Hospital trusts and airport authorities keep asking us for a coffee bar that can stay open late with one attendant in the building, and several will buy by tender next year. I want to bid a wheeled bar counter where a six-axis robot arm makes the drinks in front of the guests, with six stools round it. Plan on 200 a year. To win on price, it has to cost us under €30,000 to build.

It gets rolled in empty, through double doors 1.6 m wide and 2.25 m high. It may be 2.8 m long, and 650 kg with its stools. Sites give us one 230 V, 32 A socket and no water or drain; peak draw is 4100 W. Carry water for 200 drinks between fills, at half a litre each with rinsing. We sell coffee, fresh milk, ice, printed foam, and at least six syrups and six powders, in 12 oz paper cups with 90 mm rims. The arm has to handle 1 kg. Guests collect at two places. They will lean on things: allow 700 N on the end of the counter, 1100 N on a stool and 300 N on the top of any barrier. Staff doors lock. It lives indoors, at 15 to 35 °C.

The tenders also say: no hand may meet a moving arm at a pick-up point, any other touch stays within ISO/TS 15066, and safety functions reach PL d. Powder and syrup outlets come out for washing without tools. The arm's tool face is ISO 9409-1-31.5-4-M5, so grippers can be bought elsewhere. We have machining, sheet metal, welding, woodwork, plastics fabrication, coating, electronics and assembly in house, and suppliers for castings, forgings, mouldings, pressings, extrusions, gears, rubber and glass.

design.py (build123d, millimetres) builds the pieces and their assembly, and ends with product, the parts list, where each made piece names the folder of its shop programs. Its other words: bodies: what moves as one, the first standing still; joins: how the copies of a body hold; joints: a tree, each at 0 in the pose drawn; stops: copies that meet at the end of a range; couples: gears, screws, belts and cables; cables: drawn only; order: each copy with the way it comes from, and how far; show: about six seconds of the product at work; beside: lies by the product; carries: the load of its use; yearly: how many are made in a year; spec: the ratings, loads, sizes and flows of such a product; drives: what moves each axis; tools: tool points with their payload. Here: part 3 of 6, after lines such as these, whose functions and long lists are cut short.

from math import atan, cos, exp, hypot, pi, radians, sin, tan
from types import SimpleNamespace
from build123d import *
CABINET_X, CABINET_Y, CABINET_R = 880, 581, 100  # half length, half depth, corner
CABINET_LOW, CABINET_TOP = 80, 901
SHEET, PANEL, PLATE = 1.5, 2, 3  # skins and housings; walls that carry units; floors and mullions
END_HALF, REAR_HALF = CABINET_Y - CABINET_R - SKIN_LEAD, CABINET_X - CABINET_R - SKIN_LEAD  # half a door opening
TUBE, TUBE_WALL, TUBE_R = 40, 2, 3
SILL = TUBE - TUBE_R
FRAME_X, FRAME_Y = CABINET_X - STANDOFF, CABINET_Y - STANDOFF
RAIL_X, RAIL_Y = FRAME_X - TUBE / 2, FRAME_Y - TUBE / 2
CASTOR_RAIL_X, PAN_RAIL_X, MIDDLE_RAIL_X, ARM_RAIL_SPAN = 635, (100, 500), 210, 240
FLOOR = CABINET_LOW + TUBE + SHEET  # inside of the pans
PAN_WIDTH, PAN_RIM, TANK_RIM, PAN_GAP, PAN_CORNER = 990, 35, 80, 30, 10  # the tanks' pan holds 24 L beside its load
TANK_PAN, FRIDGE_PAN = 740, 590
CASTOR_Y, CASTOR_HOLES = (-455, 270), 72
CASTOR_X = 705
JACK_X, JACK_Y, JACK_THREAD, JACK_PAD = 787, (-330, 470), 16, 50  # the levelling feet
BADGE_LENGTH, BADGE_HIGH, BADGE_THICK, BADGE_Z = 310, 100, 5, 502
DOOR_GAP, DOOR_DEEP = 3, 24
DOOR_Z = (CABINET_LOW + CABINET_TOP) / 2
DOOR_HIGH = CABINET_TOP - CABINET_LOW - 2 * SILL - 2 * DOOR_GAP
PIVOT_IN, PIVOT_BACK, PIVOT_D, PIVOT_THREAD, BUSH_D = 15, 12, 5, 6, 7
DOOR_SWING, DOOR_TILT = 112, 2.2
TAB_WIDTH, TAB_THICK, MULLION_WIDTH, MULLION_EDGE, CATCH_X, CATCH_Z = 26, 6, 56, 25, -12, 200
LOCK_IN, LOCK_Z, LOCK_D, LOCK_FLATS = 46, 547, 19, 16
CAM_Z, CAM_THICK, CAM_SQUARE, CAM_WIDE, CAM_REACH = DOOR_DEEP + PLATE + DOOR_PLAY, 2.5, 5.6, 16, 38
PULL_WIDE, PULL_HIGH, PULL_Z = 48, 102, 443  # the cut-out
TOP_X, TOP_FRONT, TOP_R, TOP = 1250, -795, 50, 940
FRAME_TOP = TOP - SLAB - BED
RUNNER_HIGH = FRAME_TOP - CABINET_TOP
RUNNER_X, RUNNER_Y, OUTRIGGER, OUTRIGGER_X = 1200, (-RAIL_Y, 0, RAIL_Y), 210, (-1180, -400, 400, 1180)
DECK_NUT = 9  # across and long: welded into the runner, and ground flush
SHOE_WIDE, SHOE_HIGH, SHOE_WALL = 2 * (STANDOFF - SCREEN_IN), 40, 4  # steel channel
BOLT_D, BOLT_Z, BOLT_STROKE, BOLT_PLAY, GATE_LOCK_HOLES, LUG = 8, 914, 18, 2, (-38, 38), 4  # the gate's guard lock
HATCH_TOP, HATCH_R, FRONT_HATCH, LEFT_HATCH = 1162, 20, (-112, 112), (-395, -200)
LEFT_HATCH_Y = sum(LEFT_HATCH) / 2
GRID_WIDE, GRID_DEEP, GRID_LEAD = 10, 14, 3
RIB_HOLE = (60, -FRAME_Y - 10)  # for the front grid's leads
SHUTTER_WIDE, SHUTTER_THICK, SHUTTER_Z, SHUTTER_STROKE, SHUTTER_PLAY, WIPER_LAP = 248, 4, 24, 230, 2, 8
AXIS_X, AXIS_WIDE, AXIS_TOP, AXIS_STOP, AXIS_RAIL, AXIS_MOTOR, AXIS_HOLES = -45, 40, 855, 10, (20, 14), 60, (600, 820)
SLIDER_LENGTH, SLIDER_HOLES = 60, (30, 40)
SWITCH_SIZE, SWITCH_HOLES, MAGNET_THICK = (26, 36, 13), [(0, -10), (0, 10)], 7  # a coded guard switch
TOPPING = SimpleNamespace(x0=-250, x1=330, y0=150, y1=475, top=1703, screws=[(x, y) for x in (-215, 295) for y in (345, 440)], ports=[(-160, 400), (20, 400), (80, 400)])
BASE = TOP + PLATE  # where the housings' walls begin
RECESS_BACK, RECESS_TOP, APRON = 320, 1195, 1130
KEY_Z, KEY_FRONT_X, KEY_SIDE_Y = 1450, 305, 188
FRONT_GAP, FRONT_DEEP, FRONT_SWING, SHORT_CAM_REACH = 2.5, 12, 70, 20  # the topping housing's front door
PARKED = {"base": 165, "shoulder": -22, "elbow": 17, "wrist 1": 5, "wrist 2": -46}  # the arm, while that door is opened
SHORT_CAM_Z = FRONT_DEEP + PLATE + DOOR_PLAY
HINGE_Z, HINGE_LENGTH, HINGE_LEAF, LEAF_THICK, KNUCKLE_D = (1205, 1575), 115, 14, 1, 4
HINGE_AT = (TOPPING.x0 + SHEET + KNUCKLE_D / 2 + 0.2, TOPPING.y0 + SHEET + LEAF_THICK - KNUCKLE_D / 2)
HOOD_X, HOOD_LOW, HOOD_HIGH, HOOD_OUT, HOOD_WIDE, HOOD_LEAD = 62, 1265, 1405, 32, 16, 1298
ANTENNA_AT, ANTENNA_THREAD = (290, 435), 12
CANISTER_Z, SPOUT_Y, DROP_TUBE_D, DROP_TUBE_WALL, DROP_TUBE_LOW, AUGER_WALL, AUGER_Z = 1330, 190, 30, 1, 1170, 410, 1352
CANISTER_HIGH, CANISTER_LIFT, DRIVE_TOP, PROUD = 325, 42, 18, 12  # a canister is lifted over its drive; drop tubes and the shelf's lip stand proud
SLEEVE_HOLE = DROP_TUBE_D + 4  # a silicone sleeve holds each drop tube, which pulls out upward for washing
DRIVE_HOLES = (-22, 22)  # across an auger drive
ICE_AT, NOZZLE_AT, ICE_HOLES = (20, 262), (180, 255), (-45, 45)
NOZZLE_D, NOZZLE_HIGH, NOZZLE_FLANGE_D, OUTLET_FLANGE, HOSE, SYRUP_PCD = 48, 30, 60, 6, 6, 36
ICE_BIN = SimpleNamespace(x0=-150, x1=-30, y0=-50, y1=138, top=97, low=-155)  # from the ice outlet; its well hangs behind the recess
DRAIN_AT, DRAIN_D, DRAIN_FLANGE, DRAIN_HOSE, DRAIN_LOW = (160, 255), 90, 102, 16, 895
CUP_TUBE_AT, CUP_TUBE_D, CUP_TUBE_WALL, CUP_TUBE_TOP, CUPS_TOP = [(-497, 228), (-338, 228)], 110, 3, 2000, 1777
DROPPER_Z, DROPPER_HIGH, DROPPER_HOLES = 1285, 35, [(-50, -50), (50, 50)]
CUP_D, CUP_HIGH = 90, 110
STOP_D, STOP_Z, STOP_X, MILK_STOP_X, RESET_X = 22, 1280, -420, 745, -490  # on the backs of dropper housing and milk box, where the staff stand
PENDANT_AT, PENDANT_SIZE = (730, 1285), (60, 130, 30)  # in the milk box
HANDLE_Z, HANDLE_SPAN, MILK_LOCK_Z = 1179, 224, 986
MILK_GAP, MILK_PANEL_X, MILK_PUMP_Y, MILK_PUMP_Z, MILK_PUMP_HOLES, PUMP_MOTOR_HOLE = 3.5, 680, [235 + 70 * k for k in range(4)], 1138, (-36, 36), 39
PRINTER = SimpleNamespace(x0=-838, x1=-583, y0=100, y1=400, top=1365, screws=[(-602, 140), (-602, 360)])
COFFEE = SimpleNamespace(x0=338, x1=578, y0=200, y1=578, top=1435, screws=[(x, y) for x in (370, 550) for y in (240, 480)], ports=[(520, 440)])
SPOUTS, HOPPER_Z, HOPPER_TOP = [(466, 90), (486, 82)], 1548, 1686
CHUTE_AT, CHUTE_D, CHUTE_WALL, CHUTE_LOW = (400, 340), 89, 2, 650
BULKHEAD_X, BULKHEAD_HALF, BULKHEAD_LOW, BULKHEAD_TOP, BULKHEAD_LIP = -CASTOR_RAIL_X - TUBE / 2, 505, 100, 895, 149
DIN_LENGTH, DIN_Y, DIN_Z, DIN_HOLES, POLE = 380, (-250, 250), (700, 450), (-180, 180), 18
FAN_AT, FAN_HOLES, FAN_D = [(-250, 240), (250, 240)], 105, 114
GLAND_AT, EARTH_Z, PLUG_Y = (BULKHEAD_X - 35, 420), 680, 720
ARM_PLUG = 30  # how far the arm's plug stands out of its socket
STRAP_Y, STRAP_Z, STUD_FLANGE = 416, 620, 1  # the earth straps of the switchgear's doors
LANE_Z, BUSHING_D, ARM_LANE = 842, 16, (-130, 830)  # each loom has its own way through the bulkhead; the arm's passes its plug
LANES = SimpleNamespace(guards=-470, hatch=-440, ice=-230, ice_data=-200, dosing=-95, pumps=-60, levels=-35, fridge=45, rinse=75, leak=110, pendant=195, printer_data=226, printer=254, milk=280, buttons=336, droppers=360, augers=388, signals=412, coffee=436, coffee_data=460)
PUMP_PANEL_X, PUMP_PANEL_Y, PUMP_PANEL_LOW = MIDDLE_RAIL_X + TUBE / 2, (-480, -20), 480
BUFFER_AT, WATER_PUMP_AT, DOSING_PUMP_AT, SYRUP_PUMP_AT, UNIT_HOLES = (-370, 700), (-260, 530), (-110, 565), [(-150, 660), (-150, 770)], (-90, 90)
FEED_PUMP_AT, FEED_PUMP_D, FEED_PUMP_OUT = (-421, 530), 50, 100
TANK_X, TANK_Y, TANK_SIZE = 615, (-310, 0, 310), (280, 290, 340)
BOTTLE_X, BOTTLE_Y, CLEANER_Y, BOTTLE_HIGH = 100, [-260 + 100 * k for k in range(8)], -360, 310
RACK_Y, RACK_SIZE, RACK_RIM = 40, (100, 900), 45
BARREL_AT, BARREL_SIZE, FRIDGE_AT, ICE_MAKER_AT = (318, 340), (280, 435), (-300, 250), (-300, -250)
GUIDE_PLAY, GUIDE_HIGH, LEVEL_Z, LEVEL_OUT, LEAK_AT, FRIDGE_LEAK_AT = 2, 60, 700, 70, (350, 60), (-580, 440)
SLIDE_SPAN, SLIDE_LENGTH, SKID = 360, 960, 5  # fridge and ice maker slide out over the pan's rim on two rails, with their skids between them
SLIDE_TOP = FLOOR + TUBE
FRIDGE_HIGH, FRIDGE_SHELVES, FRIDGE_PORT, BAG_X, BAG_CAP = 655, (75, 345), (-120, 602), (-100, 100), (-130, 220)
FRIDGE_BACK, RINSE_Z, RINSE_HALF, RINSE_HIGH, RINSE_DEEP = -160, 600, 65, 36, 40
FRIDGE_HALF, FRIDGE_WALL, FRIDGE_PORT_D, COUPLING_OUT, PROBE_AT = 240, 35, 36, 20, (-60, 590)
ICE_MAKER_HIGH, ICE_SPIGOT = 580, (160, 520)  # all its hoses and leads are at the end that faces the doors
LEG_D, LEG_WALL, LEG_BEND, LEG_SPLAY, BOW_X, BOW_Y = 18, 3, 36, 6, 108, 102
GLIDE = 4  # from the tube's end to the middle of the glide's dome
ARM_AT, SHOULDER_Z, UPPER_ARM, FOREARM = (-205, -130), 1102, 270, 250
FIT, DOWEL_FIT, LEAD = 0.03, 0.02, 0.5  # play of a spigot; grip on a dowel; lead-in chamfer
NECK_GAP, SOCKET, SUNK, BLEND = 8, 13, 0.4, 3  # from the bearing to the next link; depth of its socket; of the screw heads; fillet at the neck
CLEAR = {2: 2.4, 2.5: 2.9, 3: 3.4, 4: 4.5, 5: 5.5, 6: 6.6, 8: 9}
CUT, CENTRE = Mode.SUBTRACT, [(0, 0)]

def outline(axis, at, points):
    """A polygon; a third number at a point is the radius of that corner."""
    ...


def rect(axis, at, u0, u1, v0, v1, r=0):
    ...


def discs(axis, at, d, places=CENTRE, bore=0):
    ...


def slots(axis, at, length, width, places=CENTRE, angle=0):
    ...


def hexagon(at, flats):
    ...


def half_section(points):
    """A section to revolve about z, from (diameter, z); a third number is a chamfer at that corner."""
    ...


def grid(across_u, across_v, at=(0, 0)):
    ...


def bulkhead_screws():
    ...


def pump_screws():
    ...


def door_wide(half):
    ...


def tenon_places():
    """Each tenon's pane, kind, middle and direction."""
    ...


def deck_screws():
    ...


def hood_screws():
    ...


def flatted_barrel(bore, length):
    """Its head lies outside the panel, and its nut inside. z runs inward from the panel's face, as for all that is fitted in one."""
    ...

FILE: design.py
def make_shutter_slider():
    with BuildPart() as slider:
        (wide, high), x = AXIS_RAIL, AXIS_WIDE / 2
        extrude(rect("y", -SLIDER_LENGTH / 2, -x, x, SHUTTER_PLAY, SHUTTER_Z), SLIDER_LENGTH)
        extrude(rect("y", -SLIDER_LENGTH / 2, -wide / 2 - FIT, wide / 2 + FIT, 0, high + FIT), SLIDER_LENGTH, mode=CUT)
        extrude(discs("z", SHUTTER_Z - 8, 4, grid(*SLIDER_HOLES)), 8, mode=CUT)
    return slider.part


def make_guard_switch(magnet=False):
    with BuildPart() as switch:
        x, y = SWITCH_SIZE[0] / 2, SWITCH_SIZE[1] / 2
        extrude(rect("z", 0, -x, x, -y, y, 2), MAGNET_THICK if magnet else SWITCH_SIZE[2])
        if not magnet:
            extrude(discs("z", 0, 5, SWITCH_HOLES), 10, mode=CUT)
    return switch.part


def make_gate_lock():
    """On the gate's shoe, with z outward. Its bolt's collar runs in the room inside."""
    with BuildPart() as lock:
        extrude(rect("z", 0, GATE_LOCK_HOLES[0] - 7, GATE_LOCK_HOLES[1] + 7, -11, 11, 3), LUG)
        extrude(rect("z", 0, -30, 30, -11, 11, 3), BOLT_STROKE + 3 * LUG)
        extrude(discs("z", 0, BOLT_D + 2 * FIT), LUG, mode=CUT)
        extrude(discs("z", LUG, BOLT_D + 4 + 2 * FIT), BOLT_STROKE + LUG, mode=CUT)
        extrude(discs("z", 0, CLEAR[4], [(x, 0) for x in GATE_LOCK_HOLES]), LUG, mode=CUT)
    return lock.part


def make_gate_bolt():
    with BuildPart() as bolt:
        tip = -BOLT_STROKE - SHOE_WALL
        revolve(half_section([(0, tip), (BOLT_D, tip, 1), (BOLT_D, LUG), (BOLT_D + 4, LUG), (BOLT_D + 4, 2 * LUG), (0, 2 * LUG)]), Axis.Z)
    return bolt.part


def make_key_switch():
    with BuildPart() as switch:
        flatted_barrel(0, 18)
        extrude(rect("z", -4, -1, 1, -4, 4), 8, mode=CUT)
    return switch.part


def make_stop_button():
    with BuildPart() as button:
        revolve(half_section([(0, -28), (40, -28, 4), (40, -18), (20, -14), (20, -6), (30, -6), (30, 0), (STOP_D, 0), (STOP_D, 45), (0, 45)]), Axis.Z)
    return button.part


def make_release_pendant():
    """With its joint selector, and its three-stage enabling key."""
    with BuildPart() as pendant:
        x, y, z = PENDANT_SIZE[0] / 2, PENDANT_SIZE[1] / 2, PENDANT_SIZE[2]
        extrude(rect("z", 0, -x, x, -y, y, 12), z)
        extrude(discs("z", z, 24, [(0, 30)]), 10)
        extrude(slots("z", z, 44, 20, [(0, -25)], 90), 5)
    return pendant.part


def make_light_grid():
    """One bar, taped to the inside of a pane; y points away from the pane."""
    with BuildPart() as bar:
        extrude(rect("z", 0, -GRID_WIDE / 2, GRID_WIDE / 2, -GRID_DEEP / 2, GRID_DEEP / 2, 1), HATCH_TOP - TOP)
    return bar.part


def make_flush_pull():
    with BuildPart() as pull:
        x, y = PULL_WIDE / 2 - 0.1, PULL_HIGH / 2 - 0.1
        extrude(rect("z", -2, -x - 5, x + 5, -y - 5, y + 5, 4), 2)
        extrude(rect("z", 0, -x, x, -y, y, 2), 20)
        for side in (-1, 1):
            extrude(outline("y", -10, [(side * x, SHEET), (side * (x + 0.6), SHEET), (side * x, 6)]), 20)
        extrude(rect("z", -2, 1.2 - x, x - 1.2, 1.2 - y, y - 1.2, 1), 20.8, mode=CUT)
    return pull.part


def make_door_catch():
    with BuildPart() as catch:
        revolve(half_section([(0, -6), (5, -6), (5, 0), (14, 0), (14, DOOR_DEEP - SHEET, LEAD), (0, DOOR_DEEP - SHEET)]), Axis.Z)
    return catch.part


def make_bar_handle():
    with BuildPart() as handle:
        y, feet = HANDLE_SPAN / 2 + 18, [(0, -HANDLE_SPAN / 2), (0, HANDLE_SPAN / 2)]
        extrude(rect("y", -y, -8, 8, -26, -18, 3), 2 * y)
        extrude(discs("z", -18, 10, feet), 18)
        extrude(discs("z", -10, 4, feet), 10, mode=CUT)
    return handle.part


def make_antenna():
    with BuildPart() as antenna:
        revolve(half_section([(0, -12), (ANTENNA_THREAD, -12), (ANTENNA_THREAD, 0), (20, 0), (20, 17, 3), (0, 17)]), Axis.Z)
    return antenna.part


def make_knurled_nut():
    with BuildPart() as nut:
        revolve(half_section([(4, 0), (8, 0), (8, 5.2), (16, 5.2), (16, 9.2), (4, 9.2)]), Axis.Z)
    return nut.part


def make_sensor_hood():
    with BuildPart() as hood:
        y = TOPPING.y0
        extrude(outline("x", HOOD_X - HOOD_WIDE / 2, [(y, HOOD_LOW), (y, HOOD_HIGH), (y - 3, HOOD_HIGH), (y - HOOD_OUT, HOOD_LOW + 12, 6), (y - HOOD_OUT + 8, HOOD_LOW)]), HOOD_WIDE)
        extrude(discs("y", y - 9, 4, hood_screws()), 9, mode=CUT)
    return hood.part


def make_gland():
    with BuildPart() as gland:
        revolve(half_section([(13, -10), (20, -10), (20, 0), (22, 0), (22, 26, 3), (13, 26)]), Axis.Z)
        extrude(hexagon(0, 24), 5)
        extrude(discs("z", 0, 13), 5, mode=CUT)
    return gland.part


def make_bushing(hole, wall):
    with BuildPart() as bushing:
        d, bore = hole - 0.1, hole - 2.2
        revolve(half_section([(bore, 1.5), (hole + 3, 1.5, LEAD), (hole + 3, 0), (d, 0), (d, -wall), (d + 0.9, -wall), (d - 1, -8), (bore, -8)]), Axis.Z)
    return bushing.part


def make_tube_sleeve():
    with BuildPart() as sleeve:
        d, bore = SLEEVE_HOLE, DROP_TUBE_D - 0.04
        revolve(half_section([(bore, 2, LEAD), (d + 6, 2, LEAD), (d + 6, 0), (d, 0), (d, -PANEL), (d + 1.2, -PANEL), (d - 1, -16), (bore, -16)]), Axis.Z)
    return sleeve.part


def make_earth_lug():
    with BuildPart() as lug:
        extrude(slots("z", 0, 22, 9, [(0, 6.5)], 90), 1)
        extrude(discs("y", 10, 5, [(0, 2.7)]), 9)
        extrude(discs("z", 0, 4.3), 1, mode=CUT)
    return lug.part


def make_mains_plug():
    with BuildPart() as plug:
        with Locations(Pos(0, 0, 35) * Rot(-90, 0, 0)):
            add(revolve(half_section([(0, 0), (30, 0, 2), (34, 25), (70, 45), (70, 115, 2), (57, 115), (57, 160), (52, 160), (52, 120), (0, 120)]), Axis.Z, mode=Mode.PRIVATE))
    return plug.part


def make_lock_nut(thread):
    with BuildPart() as nut:
        extrude(hexagon(0, thread + 6), 5)
        extrude(discs("z", 0, thread), 5, mode=CUT)
    return nut.part

def make_din_rail():
    """Top hat rail 35 x 7.5. Like all that hangs on a wall, z points out of the wall and y up."""
    with BuildPart() as rail:
        hat = [(-17.5, 7.5), (-17.5, 6.5), (-13.5, 6.5), (-13.5, 0), (13.5, 0), (13.5, 6.5), (17.5, 6.5), (17.5, 7.5), (12.5, 7.5), (12.5, 1), (-12.5, 1), (-12.5, 7.5)]
        extrude(outline("x", -DIN_LENGTH / 2, hat), DIN_LENGTH)
        extrude(discs("z", 0, CLEAR[4], [(x, 0) for x in DIN_HOLES]), 1, mode=CUT)
    return rail.part


def make_din_unit(wide, high, deep):
    with BuildPart() as unit:
        y, step, hook = high / 2, deep * 0.7, [(-18, 3), (-17, 6), (-17, 6.5), (-17.5, 6.5), (-17.5, 7.5)]
        extrude(outline("x", -wide / 2, [(-y, 3), *hook, *[(-v, w) for v, w in hook[::-1]], (y, 3), (y, step), (y - 18, step), (y - 18, deep), (18 - y, deep), (18 - y, step), (-y, step)]), wide)
    return unit.part


def make_arm_plug():
    """On top of its socket. It passes the foot, the arm plate and the bulkhead."""
    with BuildPart() as plug:
        extrude(rect("y", UNIT_SIZES["Arm socket"][1] / 2, -13, 13, 11, 29, 2), ARM_PLUG)
    return plug.part


def prongs(left, wide, low):
    """Of the busbar: live and neutral for each pole."""
    return discs("y", low, 3.5, [(left + POLE * (k + 0.5) / 2, 30) for k in range(2 * wide // POLE)])


def make_breaker(wide, high, deep):
    with BuildPart() as breaker:
        add(make_din_unit(wide, high, deep))
        extrude(prongs(-wide / 2, wide, -high / 2), 12, mode=CUT)
    return breaker.part


def make_busbar():
    with BuildPart() as bar:
        extrude(rect("z", 22, 0, BUSBAR, -12, 0), 15)
        extrude(prongs(0, BUSBAR, 0), 11)
    return bar.part


def make_fan():
    with BuildPart() as fan:
        extrude(rect("z", 0, -60, 60, -60, 60, 6), 25)
        extrude(discs("z", 0, FAN_D, bore=44), 25, mode=CUT)
        extrude(discs("z", 0, CLEAR[4], grid(FAN_HOLES, FAN_HOLES)), 25, mode=CUT)
        with PolarLocations(0, 7):
            add(extrude(outline("x", 15, [(-12, 6), (-10, 6), (12, 21), (10, 21)]), 39, mode=Mode.PRIVATE))
        extrude(rect("z", 0, -58, 58, -3, 3), 3)
        for d in (62, 80, 98):
            extrude(discs("z", 0, d + 2, bore=d - 2), 3)
    return fan.part


def wall_lugs(high):
    extrude(rect("z", 0, UNIT_HOLES[0] - 8, UNIT_HOLES[1] + 8, -high / 2, high / 2, 5), PLATE)
    extrude(discs("z", 0, CLEAR[4], [(x, 0) for x in UNIT_HOLES]), PLATE, mode=CUT)


def make_buffer_tank():
    with BuildPart() as tank:
        wall_lugs(60)
        extrude(rect("y", -110, -78, 78, PLATE, 160, 15), 220)
        extrude(rect("y", -107, -75, 75, PLATE + 3, 157, 12), 214, mode=CUT)
        extrude(discs("y", 110, 60, [(0, 80)]), 14)
    return tank.part


def make_water_pump():
    with BuildPart() as pump:
        wall_lugs(80)
        extrude(discs("x", -75, 60, [(0, 32)]), 90)
        extrude(rect("x", 15, -36, 36, PLATE, 72, 8), 60)
        extrude(rect("x", -75, -16, 16, 60, 92, 3), 150)
        extrude(discs("z", 92, 10, [(-62.5 + 25 * k, 0) for k in range(6)]), 12)
    return pump.part


def make_syrup_pumps():
    with BuildPart() as bank:
        heads = [(-57 + 38 * k, 0) for k in range(4)]
        wall_lugs(60)
        extrude(discs("z", PLATE, 28, heads), 50)
        for x, _ in heads:
            extrude(rect("z", 53, x - 17, x + 17, -20, 20, 4), 28)
    return bank.part


def make_milk_pump():
    with BuildPart() as pump:
        extrude(slots("z", 0, 86, 40, angle=90), PLATE)
        extrude(discs("z", 0, CLEAR[4], [(0, y) for y in MILK_PUMP_HOLES]), PLATE, mode=CUT)
        revolve(half_section([(0, -65), (33, -65, 2), (33, -25), (37, -25), (37, 0), (56, 0), (56, 36, 3), (0, 36)]), Axis.Z)
    return pump.part


def make_feed_pump():
    with BuildPart() as pump:
        extrude(slots("z", 0, 86, FEED_PUMP_D), PLATE)
        extrude(discs("z", 0, CLEAR[4], [(x, 0) for x in MILK_PUMP_HOLES]), PLATE, mode=CUT)
        revolve(half_section([(0, 0), (FEED_PUMP_D - 10, 0), (FEED_PUMP_D - 10, 60), (FEED_PUMP_D, 60), (FEED_PUMP_D, FEED_PUMP_OUT, 3), (0, FEED_PUMP_OUT)]), Axis.Z)
    return pump.part


def make_rinse_valves():
    """Four valves, each of which gives its milk pump milk, water, cleaner or air."""
    with BuildPart() as block:
        wall_lugs(RINSE_HIGH)
        extrude(rect("z", PLATE, -RINSE_HALF, RINSE_HALF, -RINSE_HIGH / 2, RINSE_HIGH / 2, 3), RINSE_DEEP - PLATE)
    return block.part


def make_level_sensor():
    """Clipped to the grounds chute, it looks down into the barrel."""
    with BuildPart() as sensor:
        extrude(discs("z", 0, CHUTE_D + 6, bore=CHUTE_D), 20)
        extrude(rect("z", 0, -LEVEL_OUT, -CHUTE_D / 2 - 1, -8, 8), 20)
        extrude(discs("z", -20, 18, [(-LEVEL_OUT, 0)]), 60)
        extrude(rect("z", 0, 0, CHUTE_D, -1.5, 1.5), 20, mode=CUT)
    return sensor.part


def make_leak_sensor():
    with BuildPart() as sensor:
        revolve(half_section([(0, 0), (40, 0), (40, 12, 2), (0, 12)]), Axis.Z)
    return sensor.part


def make_water_tank():
    with BuildPart() as tank:
        x, y, z = TANK_SIZE[0] / 2, TANK_SIZE[1] / 2, TANK_SIZE[2]
        for wall, mode in ((0, Mode.ADD), (2, CUT)):
            side = [(wall - x, wall, 20), (x - wall, wall, 20), (x - wall, z - 55 - wall, 8), (x - 90 - wall, z - 55 - wall, 8), (x - 90 - wall, z - wall, 8), (wall - x, z - wall, 20)]
            extrude(outline("y", wall - y, side), 2 * (y - wall), mode=mode)
        extrude(discs("z", z - 55, 56, [(x - 45, 0)]), 22)
    return tank.part


def make_bottle():
    with BuildPart() as bottle:
        revolve(outline("y", 0, [(0, 0), (45, 0, 8), (45, 220, 30), (16, 270, 10), (16, BOTTLE_HIGH), (0, BOTTLE_HIGH), (0, BOTTLE_HIGH - 2), (14.5, BOTTLE_HIGH - 2), (14.5, 269), (43.5, 219, 28), (43.5, 2, 7), (0, 2)]), Axis.Z)
    return bottle.part


def make_waste_barrel():
    with BuildPart() as barrel:
        half, high = BARREL_SIZE[0] / 2, BARREL_SIZE[1]
        extrude(rect("z", 0, -half, half, -half, half, 30), high)
        extrude(rect("z", 3, 3 - half, half - 3, 3 - half, half - 3, 27), high, mode=CUT)
    return barrel.part


def skids(front, back):
    """Under an appliance, between its rails."""
    inner = (SLIDE_SPAN - TUBE) / 2 - GUIDE_PLAY
    for side in (-1, 1):
        extrude(rect("z", -SKID, side * (inner - 20), side * inner, front, back, 8), SKID)


def make_fridge():
    with BuildPart() as fridge:
        inner = FRIDGE_HALF - FRIDGE_WALL
        extrude(rect("z", 0, -FRIDGE_HALF, FRIDGE_HALF, -235, 200, 10), FRIDGE_HIGH)
        skids(-225, 190)
        extrude(rect("y", FRIDGE_BACK, -inner, inner, FRIDGE_SHELVES[0], FRIDGE_HIGH - FRIDGE_WALL, 4), 360, mode=CUT)
        extrude(rect("z", FRIDGE_SHELVES[1] - 6, -inner, inner, -115, 195), 6)
        extrude(slots("y", 190, 380, 8, [(0, 15 + 16 * k) for k in range(3)]), 10, mode=CUT)
        extrude(discs("x", inner, FRIDGE_PORT_D, [FRIDGE_PORT]), FRIDGE_WALL, mode=CUT)
        extrude(discs("y", FRIDGE_BACK - 8, 4, [(x, RINSE_Z) for x in UNIT_HOLES]), 8, mode=CUT)
    return fridge.part


def make_fridge_door():
    with BuildPart() as door:
        extrude(rect("y", 200, -FRIDGE_HALF, FRIDGE_HALF, FRIDGE_SHELVES[0] - 10, FRIDGE_HIGH, 8), 40)
        extrude(rect("y", 225, 190, 220, 380, 560, 6), 15, mode=CUT)
    return door.part


def make_fridge_coupling():
    with BuildPart() as coupling:
        d, bore = FRIDGE_PORT_D + FIT, FRIDGE_PORT_D - 2
        revolve(half_section([(bore, -15), (d, -15), (d, 0), (d + 14, 0), (d + 14, COUPLING_OUT, 2), (bore, COUPLING_OUT)]), Axis.Z)
    return coupling.part


def make_milk_probe():
    with BuildPart() as probe:
        extrude(rect("z", 0, -35, 35, -10, 10, 5), 18)
    return probe.part


def make_milk_bag():
    with BuildPart() as box:
        extrude(rect("z", 0, -95, 95, -165, 165, 4), 200)
        extrude(discs("z", 200, 30, [(0, BAG_CAP[0])]), BAG_CAP[1] - 200)
    return box.part


def make_ice_maker():
    with BuildPart() as maker:
        extrude(rect("z", 0, -200, 200, -225, 225, 12), ICE_MAKER_HIGH)
        skids(-215, 215)
        extrude(slots("x", 195, 340, 10, [(0, 60 + 25 * k) for k in range(10)]), 5, mode=CUT)
        extrude(discs("x", 200, 36, [ICE_SPIGOT]), 15)
    return maker.part


def make_ice_outlet():
    """The ice maker keeps its insulated bin full; an auger lifts a portion from there to the flap."""
    with BuildPart() as outlet:
        b = ICE_BIN
        well = RECESS_BACK + 5 - ICE_AT[1]
        extrude(slots("z", 0, 110, 60), OUTLET_FLANGE)
        extrude(outline("x", -32, [(-32, OUTLET_FLANGE), (45, OUTLET_FLANGE), (45, 100, 6), (-32, 100, 30)]), 64)
        extrude(outline("x", b.x0, [(b.y0, 0), (well, 0), (well, b.low, 10), (b.y1, b.low, 10), (b.y1, b.top, 10), (b.y0, b.top, 10)]), b.x1 - b.x0)
        extrude(discs("z", 0, 4, [(x, 0) for x in ICE_HOLES]), OUTLET_FLANGE + 2, mode=CUT)
        extrude(discs("z", -25, 54, bore=50), 25)
    return outlet.part


def make_drain_cup():
    with BuildPart() as cup:
        d, low, bore = DRAIN_D, DRAIN_LOW - BASE, DRAIN_HOSE - 4
        revolve(half_section([(bore, low), (DRAIN_HOSE, low), (DRAIN_HOSE, -30), (d, -24), (d, -1), (DRAIN_FLANGE, -1), (DRAIN_FLANGE, 0), (d - 2, 0), (d - 2, -23), (bore, -29)]), Axis.Z)
    return cup.part


def make_canister():
    """A powder canister. Its spout sits in a drop tube, and its auger's slotted dog drops over the drive's blade."""
    with BuildPart() as canister:
        back, z = AUGER_WALL - 12 - SPOUT_Y, AUGER_Z - CANISTER_Z
        nose, grip = PROUD + 1, [(back - 1, 120), (back + 30, 120, 10), (back + 30, 240, 10), (back - 1, 240)]
        extrude(rect("z", 0, -32, 32, 25, back, 6), CANISTER_HIGH)
        extrude(rect("z", 45, -30, 30, 27, back - 2, 4), CANISTER_HIGH - 47, mode=CUT)
        extrude(outline("x", -16, [(-16, nose), (26, nose), (26, nose + 32), (-16, nose + 32, 16)]), 32)
        extrude(discs("z", nose - 8, DROP_TUBE_D - 3, bore=DROP_TUBE_D - 6), 8)
        extrude(outline("x", -8, grip) - rect("x", -8, back, back + 24, 126, 234, 4), 16)
        extrude(discs("y", back, 16, [(0, z)]), 7.5)
        extrude(rect("y", back + 3.5, -2.3, 2.3, z - 8, z + 8), 4, mode=CUT)
    return canister.part


def make_auger_drive():
    with BuildPart() as drive:
        extrude(rect("z", 0, -30, 30, -22, DRIVE_TOP, 6), 22)
        extrude(discs("z", 22, 32, [(0, -2)]), 32)
        extrude(discs("z", -4, 16), 4)
        extrude(rect("z", -8, -2, 2, -7, 7), 4)
        extrude(discs("z", 0, 4, [(x, 0) for x in DRIVE_HOLES]), 9, mode=CUT)
    return drive.part


def make_cup_dropper():
    """Its scrolls carry the lowest rim; the tube stands in its top."""
    with BuildPart() as dropper:
        extrude(rect("z", 0, -62, 62, -62, 62, 10), PLATE)
        extrude(discs("z", 0, 126), DROPPER_HIGH + 10)
        extrude(rect("z", PLATE, -24, 24, 50, 100, 12), 24)
        extrude(discs("z", 27, 32, [(0, 82)]), 42)
        revolve(half_section([(0, 0), (CUP_D - 4, 0), (CUP_D - 4, 26), (CUP_D + 2, 26), (CUP_D + 2, DROPPER_HIGH), (CUP_TUBE_D + 0.4, DROPPER_HIGH), (CUP_TUBE_D + 0.4, 50), (0, 50)]), Axis.Z, mode=CUT)
        extrude(discs("z", 0, CLEAR[4], DROPPER_HOLES), PLATE, mode=CUT)
    return dropper.part


def make_cup_stack():
    with BuildPart() as cups:
        top, d = CUPS_TOP - DROPPER_Z - 26, CUP_D - 5
        rims = [p for z in range(0, top - 5, 14) for p in ((d, z), (CUP_D, z), (CUP_D, z + 4), (d, z + 4))]
        revolve(half_section([(0, 4 - CUP_HIGH), (60, 4 - CUP_HIGH), *rims, (d, top), (d - 2, top), (58, top - CUP_HIGH), (0, top - CUP_HIGH)]), Axis.Z)
    return cups.part


def make_printer_base():
    with BuildPart() as base:
        u = PRINTER
        extrude(rect("z", TOP, u.x0 + 5, u.x1 - 5, u.y0 + 5, u.y1, 25), 22)
        extrude(discs("z", TOP, 5, u.screws), 8, mode=CUT)
    return base.part


def make_printer_apron():
    with BuildPart() as apron:
        u = PRINTER
        extrude(rect("z", TOP + 22, u.x0, u.x1, u.y0, u.y1, 30), 20)
    return apron.part


def make_printer_column():
    """With the lift that carries the cup."""
    with BuildPart() as column:
        u, x = PRINTER, (PRINTER.x0 + PRINTER.x1) / 2
        extrude(rect("z", TOP + 42, u.x0 + 2, u.x1 - 2, 275, u.y1, 8), 233)
        extrude(rect("z", TOP + 42, u.x0 + 20, u.x1 - 20, u.y0 + 15, 280, 20), 4)
        extrude(rect("z", TOP + 58, x - 20, x + 20, 200, 280), 12)
        extrude(discs("z", TOP + 58, 120, [(x, 185)]), 12)
    return column.part


def make_printer_head():
    with BuildPart() as head:
        u, x = PRINTER, (PRINTER.x0 + PRINTER.x1) / 2
        extrude(rect("z", 1215, u.x0, u.x1, u.y0, u.y1, 18), u.top - 1215)
        extrude(slots("y", u.y0, 40, 6, [(x, 1302)], 90), 3, mode=CUT)
        extrude(rect("z", 1215, x - 65, x + 65, 120, 250, 10), 30, mode=CUT)
    return head.part


def make_coffee_body():
    """With the head and the arched cheek."""
    with BuildPart() as body:
        u = COFFEE
        extrude(rect("z", TOP, u.x0, u.x1, u.y0, u.y1, 6), u.top - TOP)
        loft([outline("z", 1290, [(u.x1, 42), (u.x1, 210), (432, 210), (432, 92)]), outline("z", u.top, [(u.x1, 60), (u.x1, 210), (440, 210), (440, 108)])])
        extrude(outline("x", 545, [(60, u.top), (u.y1, u.top), (u.y1, 1458, 4), (440, 1496, 600), (310, 1520, 500), (195, 1514, 60)]), u.x1 - 545)
        extrude(discs("z", TOP, 5, u.screws), 8, mode=CUT)
    return body.part


def make_coffee_cheek():
    with BuildPart() as cheek:
        u = COFFEE
        extrude(outline("x", u.x1, [(100, u.top), (u.y1 - 6, u.top), (u.y1 - 6, 1448), (438, 1484, 600), (308, 1508, 500), (200, 1502, 50)]), 2)
    return cheek.part


def make_coffee_screen():
    """The touch screen, and the spout block under it."""
    with BuildPart() as screen:
        u = COFFEE
        low = [(u.x1 - 6, 36), (u.x1 - 4, 42 + 50 * 4 / 146), (432, 92), (430, 85)]
        loft([outline("z", 1290, low), outline("z", u.top, [(u.x1 - 6, 54), (u.x1 - 4, 60 + 48 * 4 / 138), (440, 108), (438, 101)])])
        loft([outline("z", 1243, [(u.x1 - 4, 40), (u.x1 - 4, 199), (450, 199), (450, 88)]), outline("z", 1290, [(u.x1, 22), (u.x1, 199), (424, 199), (424, 76)])])
        extrude(discs("z", 1222, 10, SPOUTS), 22)
    return screen.part


def make_coffee_deck():
    """Over the grinders."""
    with BuildPart() as deck:
        extrude(outline("z", COFFEE.top, [(452, 335, 8), (544, 335, 8), (544, COFFEE.y1, 8), (345, COFFEE.y1, 8), (345, 455, 8)]), 92)
        extrude(discs("z", COFFEE.top + 92, 40, [(425, 396), (385, 470)]), HOPPER_Z - COFFEE.top - 92)
        extrude(outline("z", HOPPER_Z - 6, [(452, 325, 8), (549, 325, 8), (549, 528, 8), (342, 528, 8), (342, 450, 8)]), 6)
    return deck.part


def make_hopper(plan):
    with BuildPart() as hopper:
        extrude(outline("z", HOPPER_Z, plan), HOPPER_TOP - HOPPER_Z)
        offset(amount=-2.5, kind=Kind.INTERSECTION, mode=CUT)
    return hopper.part


def make_hopper_knob():
    with BuildPart() as knob:
        revolve(half_section([(0, 0), (16, 0), (16, 7), (26, 10), (26, 17, 2), (0, 17)]), Axis.Z)
    return knob.part


def make_hopper_stem():
    """It shuts the hoppers' slides."""
    with BuildPart() as stem:
        revolve(half_section([(0, 0), (10, 0), (10, 18), (18, 20), (18, 28, 2), (0, 28)]), Axis.Z)
    return stem.part


def make_drip_tray():
    with BuildPart() as tray:
        extrude(outline("x", 150, [(34, TOP + 35), (146, TOP + 35), (146, TOP + 100), (18, TOP + 100, 4)]), 422)
        extrude(outline("x", COFFEE.x0, [(146, TOP), (COFFEE.y0, TOP), (COFFEE.y0, TOP + 100), (146, TOP + 100)]), 572 - COFFEE.x0)
        extrude(outline("x", 560, [(40, TOP), (146, TOP), (146, TOP + 35), (34, TOP + 35)]), 12)
        extrude(slots("z", TOP + 94, 80, 6, [(175 + 19 * k, 76) for k in range(20)], 90), 6, mode=CUT)
    return tray.part


def make_tray_plinth():
    with BuildPart() as plinth:
        extrude(rect("z", TOP, 165, 560, 40, 146), 35)
    return plinth.part


def make_splash_guard():
    with BuildPart() as guard:
        extrude(outline("z", TOP + 100, [(245, 146), (478, 146, 4), (478, COFFEE.y0), (COFFEE.x0, COFFEE.y0), (COFFEE.x0, 149), (245, 149)]), 150)
    return guard.part


def make_glide():
    with BuildPart() as glide:
        r, plug = LEG_D / 2, (LEG_D + FIT) / 2 - LEG_WALL
        revolve(outline("y", 0, [(0, -r), (r, -r, r - 0.01), (r, GLIDE), (plug, GLIDE), (plug, 20, 1), (0, 20)]), Axis.Z)
    return glide.part


# Where each copy stands, what it moves with, what holds it, and how it gets there

places, bodies, joins, joints, couples, drives, stops, cables = {}, {"counter": []}, [], [], [], [], [], []
HERE, OVER = Location(), Rot(180, 0, 0)
UP, DOWN, LEFT, RIGHT, FRONT, BACK = [0, 0, 1], [0, 0, -1], [-1, 0, 0], [1, 0, 0], [0, -1, 0], [0, 1, 0]


def point(frame, *p):
    return [round(v, 4) for v in (frame * Pos(*p)).position]


def way(frame, *d):
    return [round(v, 6) for v in (frame * Pos(*d)).position - frame.position]


def put(piece, place=HERE, body="counter"):
    places.setdefault(piece, []).append(place)
    bodies.setdefault(body, []).append(name := f"{piece}-{len(places[piece])}")
    return name


def join(kind, copy, *others):
    joins.extend([copy, other, kind] for other in others)
    return copy


def step(copies, source, travel):
    return {"put": [copies] if isinstance(copies, str) else list(copies), "from": source, "travel": travel}


def first(*copies):
    return {"put": list(copies)}


def group(name, steps, source, travel):
    return [{"group": name, "steps": steps}, step("@" + name, source, travel)]


def screwed(piece, frame, spots, z, body="counter", travel=40):
    """Screws down the frame's z, with their heads at z."""
    return step([put(piece, frame * Pos(*p, z), body) for p in spots], way(frame, 0, 0, 1), travel)


def screwed_up(piece, frame, spots, z, body="counter", travel=40):
    return step([put(piece, frame * Pos(*p, z) * OVER, body) for p in spots], way(frame, 0, 0, -1), travel)


def by_way(straight, *moves):
    return {"put": straight["put"], "path": list(moves)}


def screwed_round(piece, frame, spots, body):
    return [step(put(piece, frame * p * Pos(0, 0, -SUNK), body), way(frame * p, 0, 0, 1), 30) for p in spots]


def clinched(piece, d, frame, spots, thick):
    """A sheet with its nuts pressed in from behind, as a group. frame: on the sheet's face, with z outward."""
    nuts = [join("press", put(f"Clinch nut M{d}", frame * Pos(*p, -thick) * OVER), piece) for p in spots]
    return {"group": piece.lower()[:-2] + f" {piece[-1]}" * (len(places[piece[:-2]]) > 1), "steps": [first(piece), step(nuts, way(frame, 0, 0, -1), 10)]}


def fitted(built, source=None, travel=None, path=None):
    return [built, {"put": ["@" + built["group"]], **({"path": path} if path else {"from": source, "travel": travel} if source else {})}]


def wall(origin, out, up=UP):
    """A frame on a wall: z along out, y up."""
    return Location(Plane(origin, x_dir=Vector(up).cross(Vector(out)), z_dir=out))


def cable(d, finish, *stations, beside=(0, 0)):
    """Through (body, point) stations, with each corner rounded; beside: how far it lies off that line, in a bundle."""
    line, through = [Vector(p) for body, p in stations], []
    runs = [(b - a).normalized() for a, b in zip(line, line[1:])]
    radius = 3.2 * d + hypot(*beside)
    eases = [0, *(radius * tan(radians(a.get_angle(b)) / 2) for a, b in zip(runs, runs[1:])), 0]
    bent = lambda off, a, b: off.rotate(Axis((0, 0, 0), a.cross(b)), a.get_angle(b)) if a.cross(b).length > 1e-6 else off
    longest = max(range(len(runs)), key=lambda k: (line[k + 1] - line[k]).length)
    off = Plane((0, 0, 0), z_dir=runs[longest]).from_local_coords(beside)
    for k in range(longest, 0, -1):
        off = bent(off, runs[k], runs[k - 1])
    for k, run in enumerate(runs):
        off = bent(off, runs[max(k - 1, 0)], run)
        start, end = line[k] + run * eases[k], line[k + 1] - run * eases[k + 1]
        for p, body in [(start, stations[k][0])] + [(end, stations[k + 1][0])] * ((end - start).dot(run) > 0.5):
            through.append([body, [round(v, 2) for v in p + off], [round(v, 4) for v in run]])
    cables.append({"d": d, "finish": finish, "through": through})


def on_body(body, *points):
    return [SimpleNamespace(body=body, at=p) for p in points]


def fixed_cable(d, finish, *points):
    """Its points are on the counter, but for those that on_body gives."""
    cable(d, finish, *[(p.body, p.at) if isinstance(p, SimpleNamespace) else ("counter", p) for p in points])


OPENINGS = {"right": (Pos(CABINET_X, 0, DOOR_Z) * Rot(0, 0, 90), END_HALF, "End"), "left": (Pos(-CABINET_X, 0, DOOR_Z) * Rot(0, 0, -90), END_HALF, "End"),
            "rear": (Pos(0, CABINET_Y, DOOR_Z) * Rot(0, 0, 180), REAR_HALF, "Rear")}
SHUTTERS = {"front shutter": wall((0, -FRAME_Y, 0), FRONT), "left shutter": wall((-FRAME_X, LEFT_HATCH_Y, 0), LEFT)}
FRIDGE_FRAME = Pos(*FRIDGE_AT, SLIDE_TOP)
mullions, runners, shoes, pans, slide_rails = {}, {}, [], [], []
EARTH_POINTS = {"frame": wall((-RAIL_X, RAIL_Y - TUBE / 2, EARTH_Z), FRONT),
                **{f"post {side}": wall((-RAIL_X, side * (RAIL_Y - TUBE / 2), STRAP_Z), [0, -side, 0], DOWN) for side in (-1, 1)},
                **{f"door {side}": wall((SHEET - CABINET_X, side * STRAP_Y, STRAP_Z), RIGHT, DOWN) for side in (-1, 1)}}


def earth_stud(name, piece, body="counter"):
    frame = EARTH_POINTS[name]
    return step(join("weld", put("Earth stud", frame, body), piece), way(frame, 0, 0, 1), 20)


def earth_lug(name, body="counter"):
    frame = EARTH_POINTS[name]
    path = [[70 * v for v in way(frame, 0, 0, 1)]] + [[-200, 0, 0]] * (body == "counter")
    return [{"put": [put(piece, frame * Pos(0, 0, z), body)], "path": path} for piece, z in (("Earth lug", STUD_FLANGE), ("Nut M4", STUD_FLANGE + 1))]


def with_corners(pan, piece, frame, length, width):
    """The steps that make a pan tight."""
    return [first(pan), step([join("weld", put(piece, frame * Pos(*p)), pan) for p in grid(length - PAN_CORNER, width - PAN_CORNER)], UP, 50)]


def lay_out_frame():
    """MIG welded, but for the earth studs; the skins are stitched on from inside and ground flush."""
    low, high, turned = CABINET_LOW + TUBE / 2, CABINET_TOP - TUBE / 2, Rot(0, 0, 90)
    steps, rails, longs, pads = [], {}, {}, []
    arm_rails = [ARM_AT[0] - ARM_RAIL_SPAN / 2, ARM_AT[0] + ARM_RAIL_SPAN / 2]
    levels = {low: [side * x for x in (RAIL_X, CASTOR_RAIL_X, *PAN_RAIL_X) for side in (-1, 1)], high: [-RAIL_X, -CASTOR_RAIL_X, *arm_rails, MIDDLE_RAIL_X, CASTOR_RAIL_X, RAIL_X]}
    for z, xs in levels.items():
        longs[z] = [put("Long rail", Pos(0, y, z)) for y in (-RAIL_Y, RAIL_Y)]
        rails[z] = {x: join("weld", put("Cross rail", Pos(x, 0, z) * turned), *longs[z]) for x in xs}
    posts = [join("weld", put("Post", Pos(x, y, DOOR_Z) * Rot(0, 90, 0)), longs[low][k], longs[high][k]) for x in (-RAIL_X, 0, RAIL_X) for k, y in enumerate((-RAIL_Y, RAIL_Y))]
    for side in (-1, 1):
        for piece, x, ys in (("Castor pad", CASTOR_X, CASTOR_Y), ("Jack pad", JACK_X, JACK_Y)):
            pads += [join("weld", put(piece, Pos(side * x, y, CABINET_LOW) * Rot(0, 0, 90 - 90 * side)), rails[low][side * RAIL_X], rails[low][side * CASTOR_RAIL_X]) for y in ys]
    plate = join("weld", put("Arm plate", Pos(*ARM_AT, FRAME_TOP)), *[rails[high][x] for x in arm_rails])
    bulkhead = join("weld", put("Bulkhead"), rails[low][-CASTOR_RAIL_X], rails[high][-CASTOR_RAIL_X])
    steps += [first(longs[low][0]), step(rails[low].values(), BACK, 60), step(longs[low][1], BACK, 60), step(pads, DOWN, 60), step(posts, UP, 60),
              *fitted(clinched(bulkhead, 4, wall((BULKHEAD_X - PANEL, 0, 0), LEFT), [(-y, z) for y, z in bulkhead_screws()], PANEL), UP, 800), step(longs[high], UP, 60), step(rails[high].values(), UP, 80)]
    panel = join("weld", put("Pump panel"), rails[high][MIDDLE_RAIL_X])
    z = CABINET_TOP + RUNNER_HIGH / 2
    long_runners = [join("weld", put("Runner", Pos(0, y, z)), *under) for y, under in zip(RUNNER_Y, ([longs[high][0]], rails[high].values(), [longs[high][1]]))]
    # The end runners close the gap under the top, over the end doors
    ends = {(x, k): join("weld", put("End runner", Pos(x, (k - 0.5) * RAIL_Y, z) * turned), rails[high][x], *long_runners[k:k + 2]) for x in (-RAIL_X, RAIL_X) for k in (0, 1)}
    outriggers = [join("weld", put("Outrigger", Pos(x, -FRAME_Y - OUTRIGGER / 2, z) * turned), long_runners[0]) for x in OUTRIGGER_X]
    for _, kind, (x, y), turn in tenon_places():
        side = RAIL_X if x > 0 else -RAIL_X
        shoes.append(join("weld", put(f"{kind} shoe", Pos(x, y) * Rot(0, 0, turn)), *((ends[side, y > 0], rails[high][side]) if turn else (long_runners[0], longs[high][0]))))
    steps += [step(join("weld", put("Shutter bracket", frame), rail), way(frame, 0, 0, 1), 60) for frame, rail in zip(SHUTTERS.values(), (longs[high][0], rails[high][-RAIL_X]))]
    steps += [step(plate, UP, 60), *fitted(clinched(panel, 4, wall((PUMP_PANEL_X + PANEL, 0, 0), RIGHT), pump_screws(), PANEL), path=[[60, 0, 0], [0, 0, 500]]),
              earth_stud("frame", posts[1]), earth_stud("post -1", posts[0]), earth_stud("post 1", posts[1])]
    ribs = [join("weld", put("Skin rib", Pos(0, 0, z)), longs[z][0]) for z in levels]
    steps.append(step(ribs, FRONT, 120))
    sills, pivots = {}, []
    for name, (face, half, kind) in OPENINGS.items():
        sills[name] = []
        for level, flip in ((low, HERE), (high, Rot(0, 180, 0))):
            edge, x = face * flip * Pos(0, 0, CABINET_LOW - DOOR_Z), half - DOOR_GAP - PIVOT_IN
            rail = {"right": rails[level][RAIL_X], "left": rails[level][-RAIL_X], "rear": longs[level][1]}[name]
            sill = join("weld", put("Shutter sill" if (name, level) == ("left", high) else f"{kind} sill", edge), rail)
            tabs = [join("weld", put("Pivot tab", edge * Pos(side * x, PIVOT_BACK, SILL - SHEET)), sill) for side in (-1, 1)]
            steps += group(f"{name} sill {len(sills[name]) + 1}", [first(sill), step(tabs, way(face, 0, 1, 0), 50)], way(face, 0, -1, 0), 60)
            sills[name].append(sill)
        pivots += [face * Pos(side * x, PIVOT_BACK, CABINET_TOP - DOOR_Z - SILL + SHEET + TAB_THICK) for side in (-1, 1)]
        mullions[name] = join("weld", put("Mullion", face), *sills[name])
        steps += fitted(clinched(mullions[name], 5, face * Pos(0, DOOR_DEEP) * Rot(90, 0, 0), [(CATCH_X, CATCH_Z)], PLATE), way(face, 0, -1, 0), 60)
    skin = join("weld", put("Front skin"), *ribs)
    corners = [join("weld", put("Corner skin", Pos(side * CABINET_X, CABINET_Y, DOOR_Z) * Rot(0, 90 - 90 * side, 0)), *sills[name], *sills["rear"]) for side, name in ((1, "right"), (-1, "left"))]
    steps += [step(skin, FRONT, 160), step(corners, BACK, 160), step(long_runners, UP, 60), step(ends.values(), UP, 60), step(outriggers, FRONT, 60), step(shoes, UP, 50)]
    nuts = [join("weld", put("Deck nut", Pos(x, y, FRAME_TOP - DECK_NUT)), long_runners[0] if y == -RAIL_Y else ends[x, 0]) for x, y in deck_screws()]
    steps.append(step(nuts, UP, 20))
    runners.update({"Runner": long_runners, "End runner": list(ends.values()), "Outrigger": outriggers})
    steps += [step([put("Pivot screw", place) for place in pivots], UP, 60), step(join("snap", put("Thin bushing", Pos(*RIB_HOLE, high + SHEET)), ribs[1]), UP, 60)]
    for side, piece, length in ((1, "Tank pan", TANK_PAN), (-1, "Fridge pan", FRIDGE_PAN)):
        frame = Pos(side * (PAN_GAP + length / 2), 0, FLOOR - SHEET)
        pans.append(join("glue", put(piece, frame), *[rails[low][side * x] for x in PAN_RAIL_X + (CASTOR_RAIL_X,) * (side > 0)]))
        if side < 0:
            slide_rails.extend(put("Slide rail", Pos(FRIDGE_AT[0] + k * SLIDE_SPAN / 2, 0, FLOOR + TUBE / 2) * turned) for k in (-1, 1))
        guides = [join("weld", guide, pans[-1]) for guide in slide_rails or [put("Barrel guide", Pos(*BARREL_AT, FLOOR))]]
        steps += group(piece.lower(), [*with_corners(pans[-1], "Tank pan corner" if side > 0 else "Pan corner", frame, length, PAN_WIDTH), step(guides, UP, 50)], BACK, 1120)
    frames = [Pos(x, y, CABINET_LOW) for x in (-CASTOR_X, CASTOR_X) for y in CASTOR_Y]
    feet = [put("Levelling foot", Pos(x, y, CABINET_LOW)) for x in (-JACK_X, JACK_X) for y in JACK_Y]
    steps += [step(feet, DOWN, 130), step([put("Castor", f) for f in frames], DOWN, 40)]
    return steps + [screwed_up("Button screw M8x16", f, grid(CASTOR_HOLES, CASTOR_HOLES), -4) for f in frames]


# On each rail: piece, width, height, depth
END_STOP, BREAKERS = ("End stop", 6, 45, 35), [("Earth leakage breaker", 2 * POLE, 85, 75), ("Breaker", POLE, 85, 75), *[("Small breaker", POLE, 85, 75)] * 5]
SWITCHGEAR = {(250, 700): [END_STOP, *BREAKERS, *[("Contactor", 45, 80, 90)] * 2, ("Terminal block", 90, 60, 50), END_STOP],
              (250, 450): [END_STOP, ("Arm supply", 86, 125, 128), END_STOP, ("Control supply", 60, 125, 114), END_STOP, ("Brake chopper", 40, 100, 90), END_STOP, ("Arm fuse", 18, 90, 70), ("Logic fuse", 18, 90, 70), END_STOP],
              (-250, 700): [END_STOP, ("Input output module", 160, 110, 60), ("Pump relay module", 140, 90, 55), END_STOP],
              (-250, 450): [END_STOP, ("Host computer", 60, 140, 115), END_STOP, ("Router", 32, 100, 90), END_STOP, ("Safety relay", 68, 100, 115), ("Arm socket", 30, 60, 50), END_STOP]}
UNIT_SIZES = {name: sizes for row in SWITCHGEAR.values() for name, *sizes in row}
BUSBAR = sum(unit[1] for unit in BREAKERS)
terminals = {}


def lay_out_switchgear():
    steps, x = [], BULKHEAD_X - PANEL
    for (y, z), row in SWITCHGEAR.items():
        frame, along = wall((x, y, z), LEFT), DIN_HOLES[0] + 10
        way_out = [[-60, 0, 0], [0, 0, -200], [-200, 0, 0]] if y < 0 and z > AXIS_HOLES[0] else [[-260, 0, 0]]  # under the left shutter's bracket
        steps += [{"put": [rail := put("DIN rail", frame)], "path": way_out}, screwed("Screw M4x8, thread lock", frame, [(u, 0) for u in DIN_HOLES], 1, travel=260)]
        for name, wide, high, deep in row:
            unit, slid_on = put(name, frame * Pos(along + wide / 2, 0)), name == END_STOP[0]
            plug = [put("Arm plug", places[name][-1])] if name == "Arm socket" else []
            steps.append({"put": [join("clamp" if slid_on else "snap", unit, rail), *plug], "path": [[0, along - DIN_LENGTH / 2 - 5, 0]] * slid_on + way_out})
            terminals[unit] = lambda side, aside=0, f=frame, u=along + wide / 2, v=high / 2, w=deep * 0.4: point(f, u + aside, side * v, w)
            along += wide
    (_, wide, high, _), breakers = BREAKERS[0], [copy for copy in terminals if "breaker" in copy.lower()]
    steps.append({"put": [join("clamp", put("Busbar", places["Earth leakage breaker"][0] * Pos(-wide / 2, -high / 2)), *breakers)], "path": [[0, 0, -20], [-260, 0, 0]]})
    for y, z in FAN_AT:  # they draw air in through the doors' vents, and blow it out into the wet bay
        frame = wall((x, y, z), LEFT)
        steps += [step(put("Fan", frame), LEFT, 260), screwed("Screw M4x30", frame, grid(FAN_HOLES, FAN_HOLES), 25, travel=260)]
    bushings = [join("snap", put("Bushing", wall((x, y, LANE_Z), LEFT)), "Bulkhead-1") for y in vars(LANES).values()]
    bushings.append(join("snap", put("Arm bushing", wall((x, *ARM_LANE), LEFT)), "Bulkhead-1"))
    steps += [step(bushings, LEFT, 30), *earth_lug("frame"), *earth_lug("post -1"), *earth_lug("post 1")]
    steps.append(step(put("Mains plug", Pos(GLAND_AT[0], PLUG_Y)), UP, 30))
    under = Pos(*GLAND_AT, BULKHEAD_LOW)
    return steps + [step(put("Cable gland", under * Pos(0, 0, PANEL)), UP, 40), step(put("Gland nut", under * OVER), DOWN, 12)]


def lay_out_wet_bay():
    steps = [step([join("snap", put("Bushing", wall((PUMP_PANEL_X + PANEL, y, LANE_Z), RIGHT)), "Pump panel-1") for y in (LANES.pumps, LANES.levels)], RIGHT, 30)]
    for piece, (y, z) in [("Buffer tank", BUFFER_AT), ("Water pump", WATER_PUMP_AT), *[("Syrup pumps", at) for at in SYRUP_PUMP_AT]]:
        frame = wall((PUMP_PANEL_X + PANEL, y, z), RIGHT)
        steps += [step(put(piece, frame), RIGHT, 700), screwed("Screw M4x8, thread lock", frame, [(u, 0) for u in UNIT_HOLES], PLATE, travel=700)]
    frame = wall((PUMP_PANEL_X + PANEL, *DOSING_PUMP_AT), RIGHT)
    steps += [step(put("Water dosing pump", frame), RIGHT, 760), screwed("Screw M4x8, thread lock", frame, [(0, v) for v in MILK_PUMP_HOLES], PLATE, travel=700)]
    frame = wall((PUMP_PANEL_X + PANEL, *FEED_PUMP_AT), RIGHT)
    steps += [step(put("Ice feed pump", frame), RIGHT, 700), screwed("Screw M4x8, thread lock", frame, [(u, 0) for u in MILK_PUMP_HOLES], PLATE, travel=700)]
    lifted = lambda copies, *moves: {"put": copies, "path": [[0, 0, TANK_RIM + 2], *moves]}
    # Fridge and ice maker slide straight out through the rear door, under all looms
    steps += [lifted([join("glue", put("Leak sensor", Pos(*FRIDGE_LEAK_AT, FLOOR)), pans[1])], [0, 180, 0]), step(join("rests", put("Ice maker", Pos(*ICE_MAKER_AT, SLIDE_TOP)), *slide_rails), BACK, 1100)]
    frame = FRIDGE_FRAME
    fridge = join("rests", put("Fridge", frame), *slide_rails)
    bags = [join("rests", put("Milk bag", frame * Pos(x, 20, z)), fridge) for z in FRIDGE_SHELVES for x in BAG_X]
    valves = frame * wall((0, FRIDGE_BACK, RINSE_Z), BACK)
    steps += [step(fridge, BACK, 620), step(join("press", put("Fridge coupling", frame * wall((FRIDGE_HALF, *FRIDGE_PORT), RIGHT)), fridge), RIGHT, 20),
              step(put("Rinse valves", valves), BACK, 520), screwed("Screw M4x8, thread lock", valves, [(u, 0) for u in UNIT_HOLES], PLATE, travel=520),
              step(join("glue", put("Milk probe", frame * wall((FRIDGE_HALF - FRIDGE_WALL, *PROBE_AT), LEFT)), fridge), BACK, 460), step(bags, BACK, 520), step(put("Fridge door", frame), BACK, 200)]
    # The rack is drawn out through the rear door with all its bottles
    rack = join("rests", put("Syrup rack", Pos(BOTTLE_X, RACK_Y, FLOOR)), pans[0])
    bottles = [join("rests", put("Cleaner bottle" if y == CLEANER_Y else "Syrup bottle", Pos(BOTTLE_X, y, FLOOR + SHEET)), rack) for y in (*BOTTLE_Y, CLEANER_Y)]
    steps += [{"group": "syrup rack", "steps": [first(rack), step(bottles, UP, 60)]}, lifted(["@syrup rack"], [0, 1020, 0]),
              {"put": [join("glue", put("Leak sensor", Pos(*LEAK_AT, FLOOR)), pans[0])], "path": [[0, 0, TANK_RIM + 2], [0, 560, 0]]},
              {"put": [join("clamp", put("Level sensor", Pos(*CHUTE_AT, LEVEL_Z)), "Grounds chute-1")], "path": [[0, 0, -100], [0, 320, 0]]},
              lifted([join("rests", put("Waste barrel", Pos(*BARREL_AT, FLOOR)), pans[0])], [0, 420, 0])]
    for y in TANK_Y:
        lower = join("rests", put("Water tank", Pos(TANK_X, y, FLOOR)), pans[0])
        upper = join("rests", put("Water tank", Pos(TANK_X, y, FLOOR + TANK_SIZE[2])), lower)
        steps += [lifted([lower], [0, 760 - y, 0]), {"put": [upper], "path": [[0, 0, 2], [0, 760 - y, 0]]}]
    return steps

def cam_lock(door, frame, kind="Lock", cam_z=CAM_Z):
    """It is drawn open. frame: on the door's face, with z inward."""
    name, out, inward = f"{door} lock", way(frame, 0, 0, -1), way(frame, 0, 0, 1)
    barrel, plug = put(f"{kind} barrel", frame, door), put(f"{kind} plug", frame, name)
    joints.append({"name": name, "type": "hinge", "on": door, "moves": name, "at": point(frame, 0, 0, 0), "axis": out, "range": [0, 90], "holds_by": [barrel, plug]})  # by its pins
    return [step([barrel, plug], out, 40), step(put("Lock nut", frame * Pos(0, 0, SHEET), door), inward, 40), step(put(f"{kind} cam", frame, name), inward, 20),
            screwed("Screw M4x8, thread lock", frame, CENTRE, cam_z + CAM_THICK, name, 20)]


def hang_door(name, piece, hinge, wide, high, stop, lock_z, fittings, swing=DOOR_SWING):
    """On two pivot screws. hinge: the door's own frame."""
    out, ends = way(hinge, 0, -1, 0), [hinge * Pos(PIVOT_IN, PIVOT_BACK) * flip * Pos(0, 0, -high / 2 - DOOR_GAP) for flip in (HERE, OVER)]
    door = put(piece, hinge, name)
    steps = [first(door), *fittings(door), *[step(join("snap", put("Door bush", end, name), door), way(end, 0, 0, -1), 20) for end in ends]]
    joints.append({"name": name, "type": "hinge", "on": "counter", "moves": name, "at": point(hinge, PIVOT_IN, PIVOT_BACK, 0), "axis": way(hinge, 0, 0, -1), "range": [0, swing], "holds_by": "hand",
                   **({"after": {name.replace("door", "lock door"): 90}} if lock_z is None else {})})
    stops.append({"joint": name, "at": 0, "between": [door, stop]})
    if lock_z is not None:
        steps += cam_lock(name, hinge * Pos(wide - LOCK_IN, 0, lock_z) * Rot(-90, 0, 0))
    if hinge.position.Z > TOP:  # between the floor and the roof of a housing
        return group(name, steps, out, 60) + [screwed_up("Short pivot screw", end, CENTRE, -PLATE, travel=20) for end in ends]
    lower, upper = sorted(ends, key=lambda end: end.position.Z)
    tilt = {"at": point(upper, 0, 0, 4), "axis": [out[1], -out[0], 0], "angle": DOOR_TILT}  # it is lifted onto its upper pin, and swung in
    return [{"group": name, "steps": steps}, {"put": ["@" + name], "turn": tilt, "path": [[0, 0, -10], [60 * v for v in out]]}, screwed_up("Pivot screw", lower, CENTRE, -SHEET - TAB_THICK, travel=50)]


def panel_switch(piece, nut, frame, body="counter"):
    """It goes in from outside, and its nut lies inside. frame: on the panel's face, with z inward."""
    return [step(put(piece, frame, body), way(frame, 0, 0, -1), 60), step(put(nut, frame * Pos(0, 0, SHEET), body), way(frame, 0, 0, 1), 20 if nut == "Lock nut" else 50)]


def lay_out_doors():
    steps = []
    for name, (face, half, kind) in OPENINGS.items():
        wide, plain, locked = door_wide(half), face * Pos(DOOR_GAP - half, 0), face * Pos(half - DOOR_GAP, 0) * Rot(0, 180, 0)
        earthed = lambda door, side, body: [earth_stud(f"door {side}", door, body), *earth_lug(f"door {side}", body)] if name == "left" else []
        tongue = lambda door: [step(join("weld", put("Door tongue", plain * Pos(wide, 0), f"{name} door"), door), way(face, 1, 0, 0), 20), *earthed(door, 1, f"{name} door")]
        kind = "Switchgear" if name == "left" else kind
        pull = lambda door: [*earthed(door, -1, f"{name} lock door"),
                             step(join("snap", put("Flush pull", locked * Pos(wide - LOCK_IN, 0, DOOR_Z - PULL_Z) * Rot(-90, 0, 0), f"{name} lock door"), door), way(face, 0, -1, 0), 30)]
        steps.append(step(put("Door catch", face * Pos(CATCH_X, DOOR_DEEP, CATCH_Z) * Rot(90, 0, 0)), way(face, 0, -1, 0), 30))
        steps += hang_door(f"{name} door", f"{kind} door", plain, wide, DOOR_HIGH, mullions[name], None, tongue)
        steps += hang_door(f"{name} lock door", f"{kind} lock door", locked, wide, DOOR_HIGH, mullions[name], DOOR_Z - LOCK_Z, pull)
    return steps + [step(join("glue", put("Badge", Pos(0, -CABINET_Y, BADGE_Z)), "Front skin-1"), FRONT, 30)]  # on thin foam tape, as is the window pane


def port_bushings(unit, floor):
    return step([join("snap", put("Port bushing", Pos(*at, TOP) * OVER), floor) for at in unit.ports], DOWN, 30)


def with_nuts(unit, floor):
    return fitted(clinched(floor, 5, Pos(0, 0, TOP) * OVER, [(x, -y) for x, y in unit.screws], PLATE))


def lid_locators(unit, piece, lid):
    y, z = (unit.y0 + unit.y1) / 2, unit.top - SHEET
    return step([join("weld", put(piece, place), lid) for place in (Pos(unit.x1 - SHEET - 1, y, z), Pos(unit.x0 + SHEET + 1, y, z) * Rot(0, 0, 180))], DOWN, 30)


def hang_topping_front(side, keeper):
    """On two welded hinges. It opens only inside the guard, with the arm turned away."""
    name, y = "topping front", TOPPING.y0
    door = put("Topping front", HERE, name)
    hinges = [[join("weld", put("Hinge", Pos(*HINGE_AT, z)), side), join("weld", put("Hinge leaf", Pos(*HINGE_AT, z), name), door)] for z in HINGE_Z]
    joints.append({"name": name, "type": "hinge", "on": "counter", "moves": name, "at": [*HINGE_AT, HINGE_Z[0] + HINGE_LENGTH / 2], "axis": DOWN, "range": [0, FRONT_SWING], "holds_by": "hand", "after": PARKED})
    stops.append({"joint": name, "at": 0, "between": [door, keeper]})
    return [*group(name, [first(door), *[step(hinge, BACK, 20) for hinge in hinges]], FRONT, 30), *cam_lock(name, Pos(KEY_FRONT_X, y, KEY_Z) * Rot(-90, 0, 0), "Short lock", SHORT_CAM_Z),
            step(put("Cup sensor", HERE, name), FRONT, 30), screwed_up("Screw M4x8, thread lock", wall((0, y, 0), FRONT), hood_screws(), -SHEET, name)]
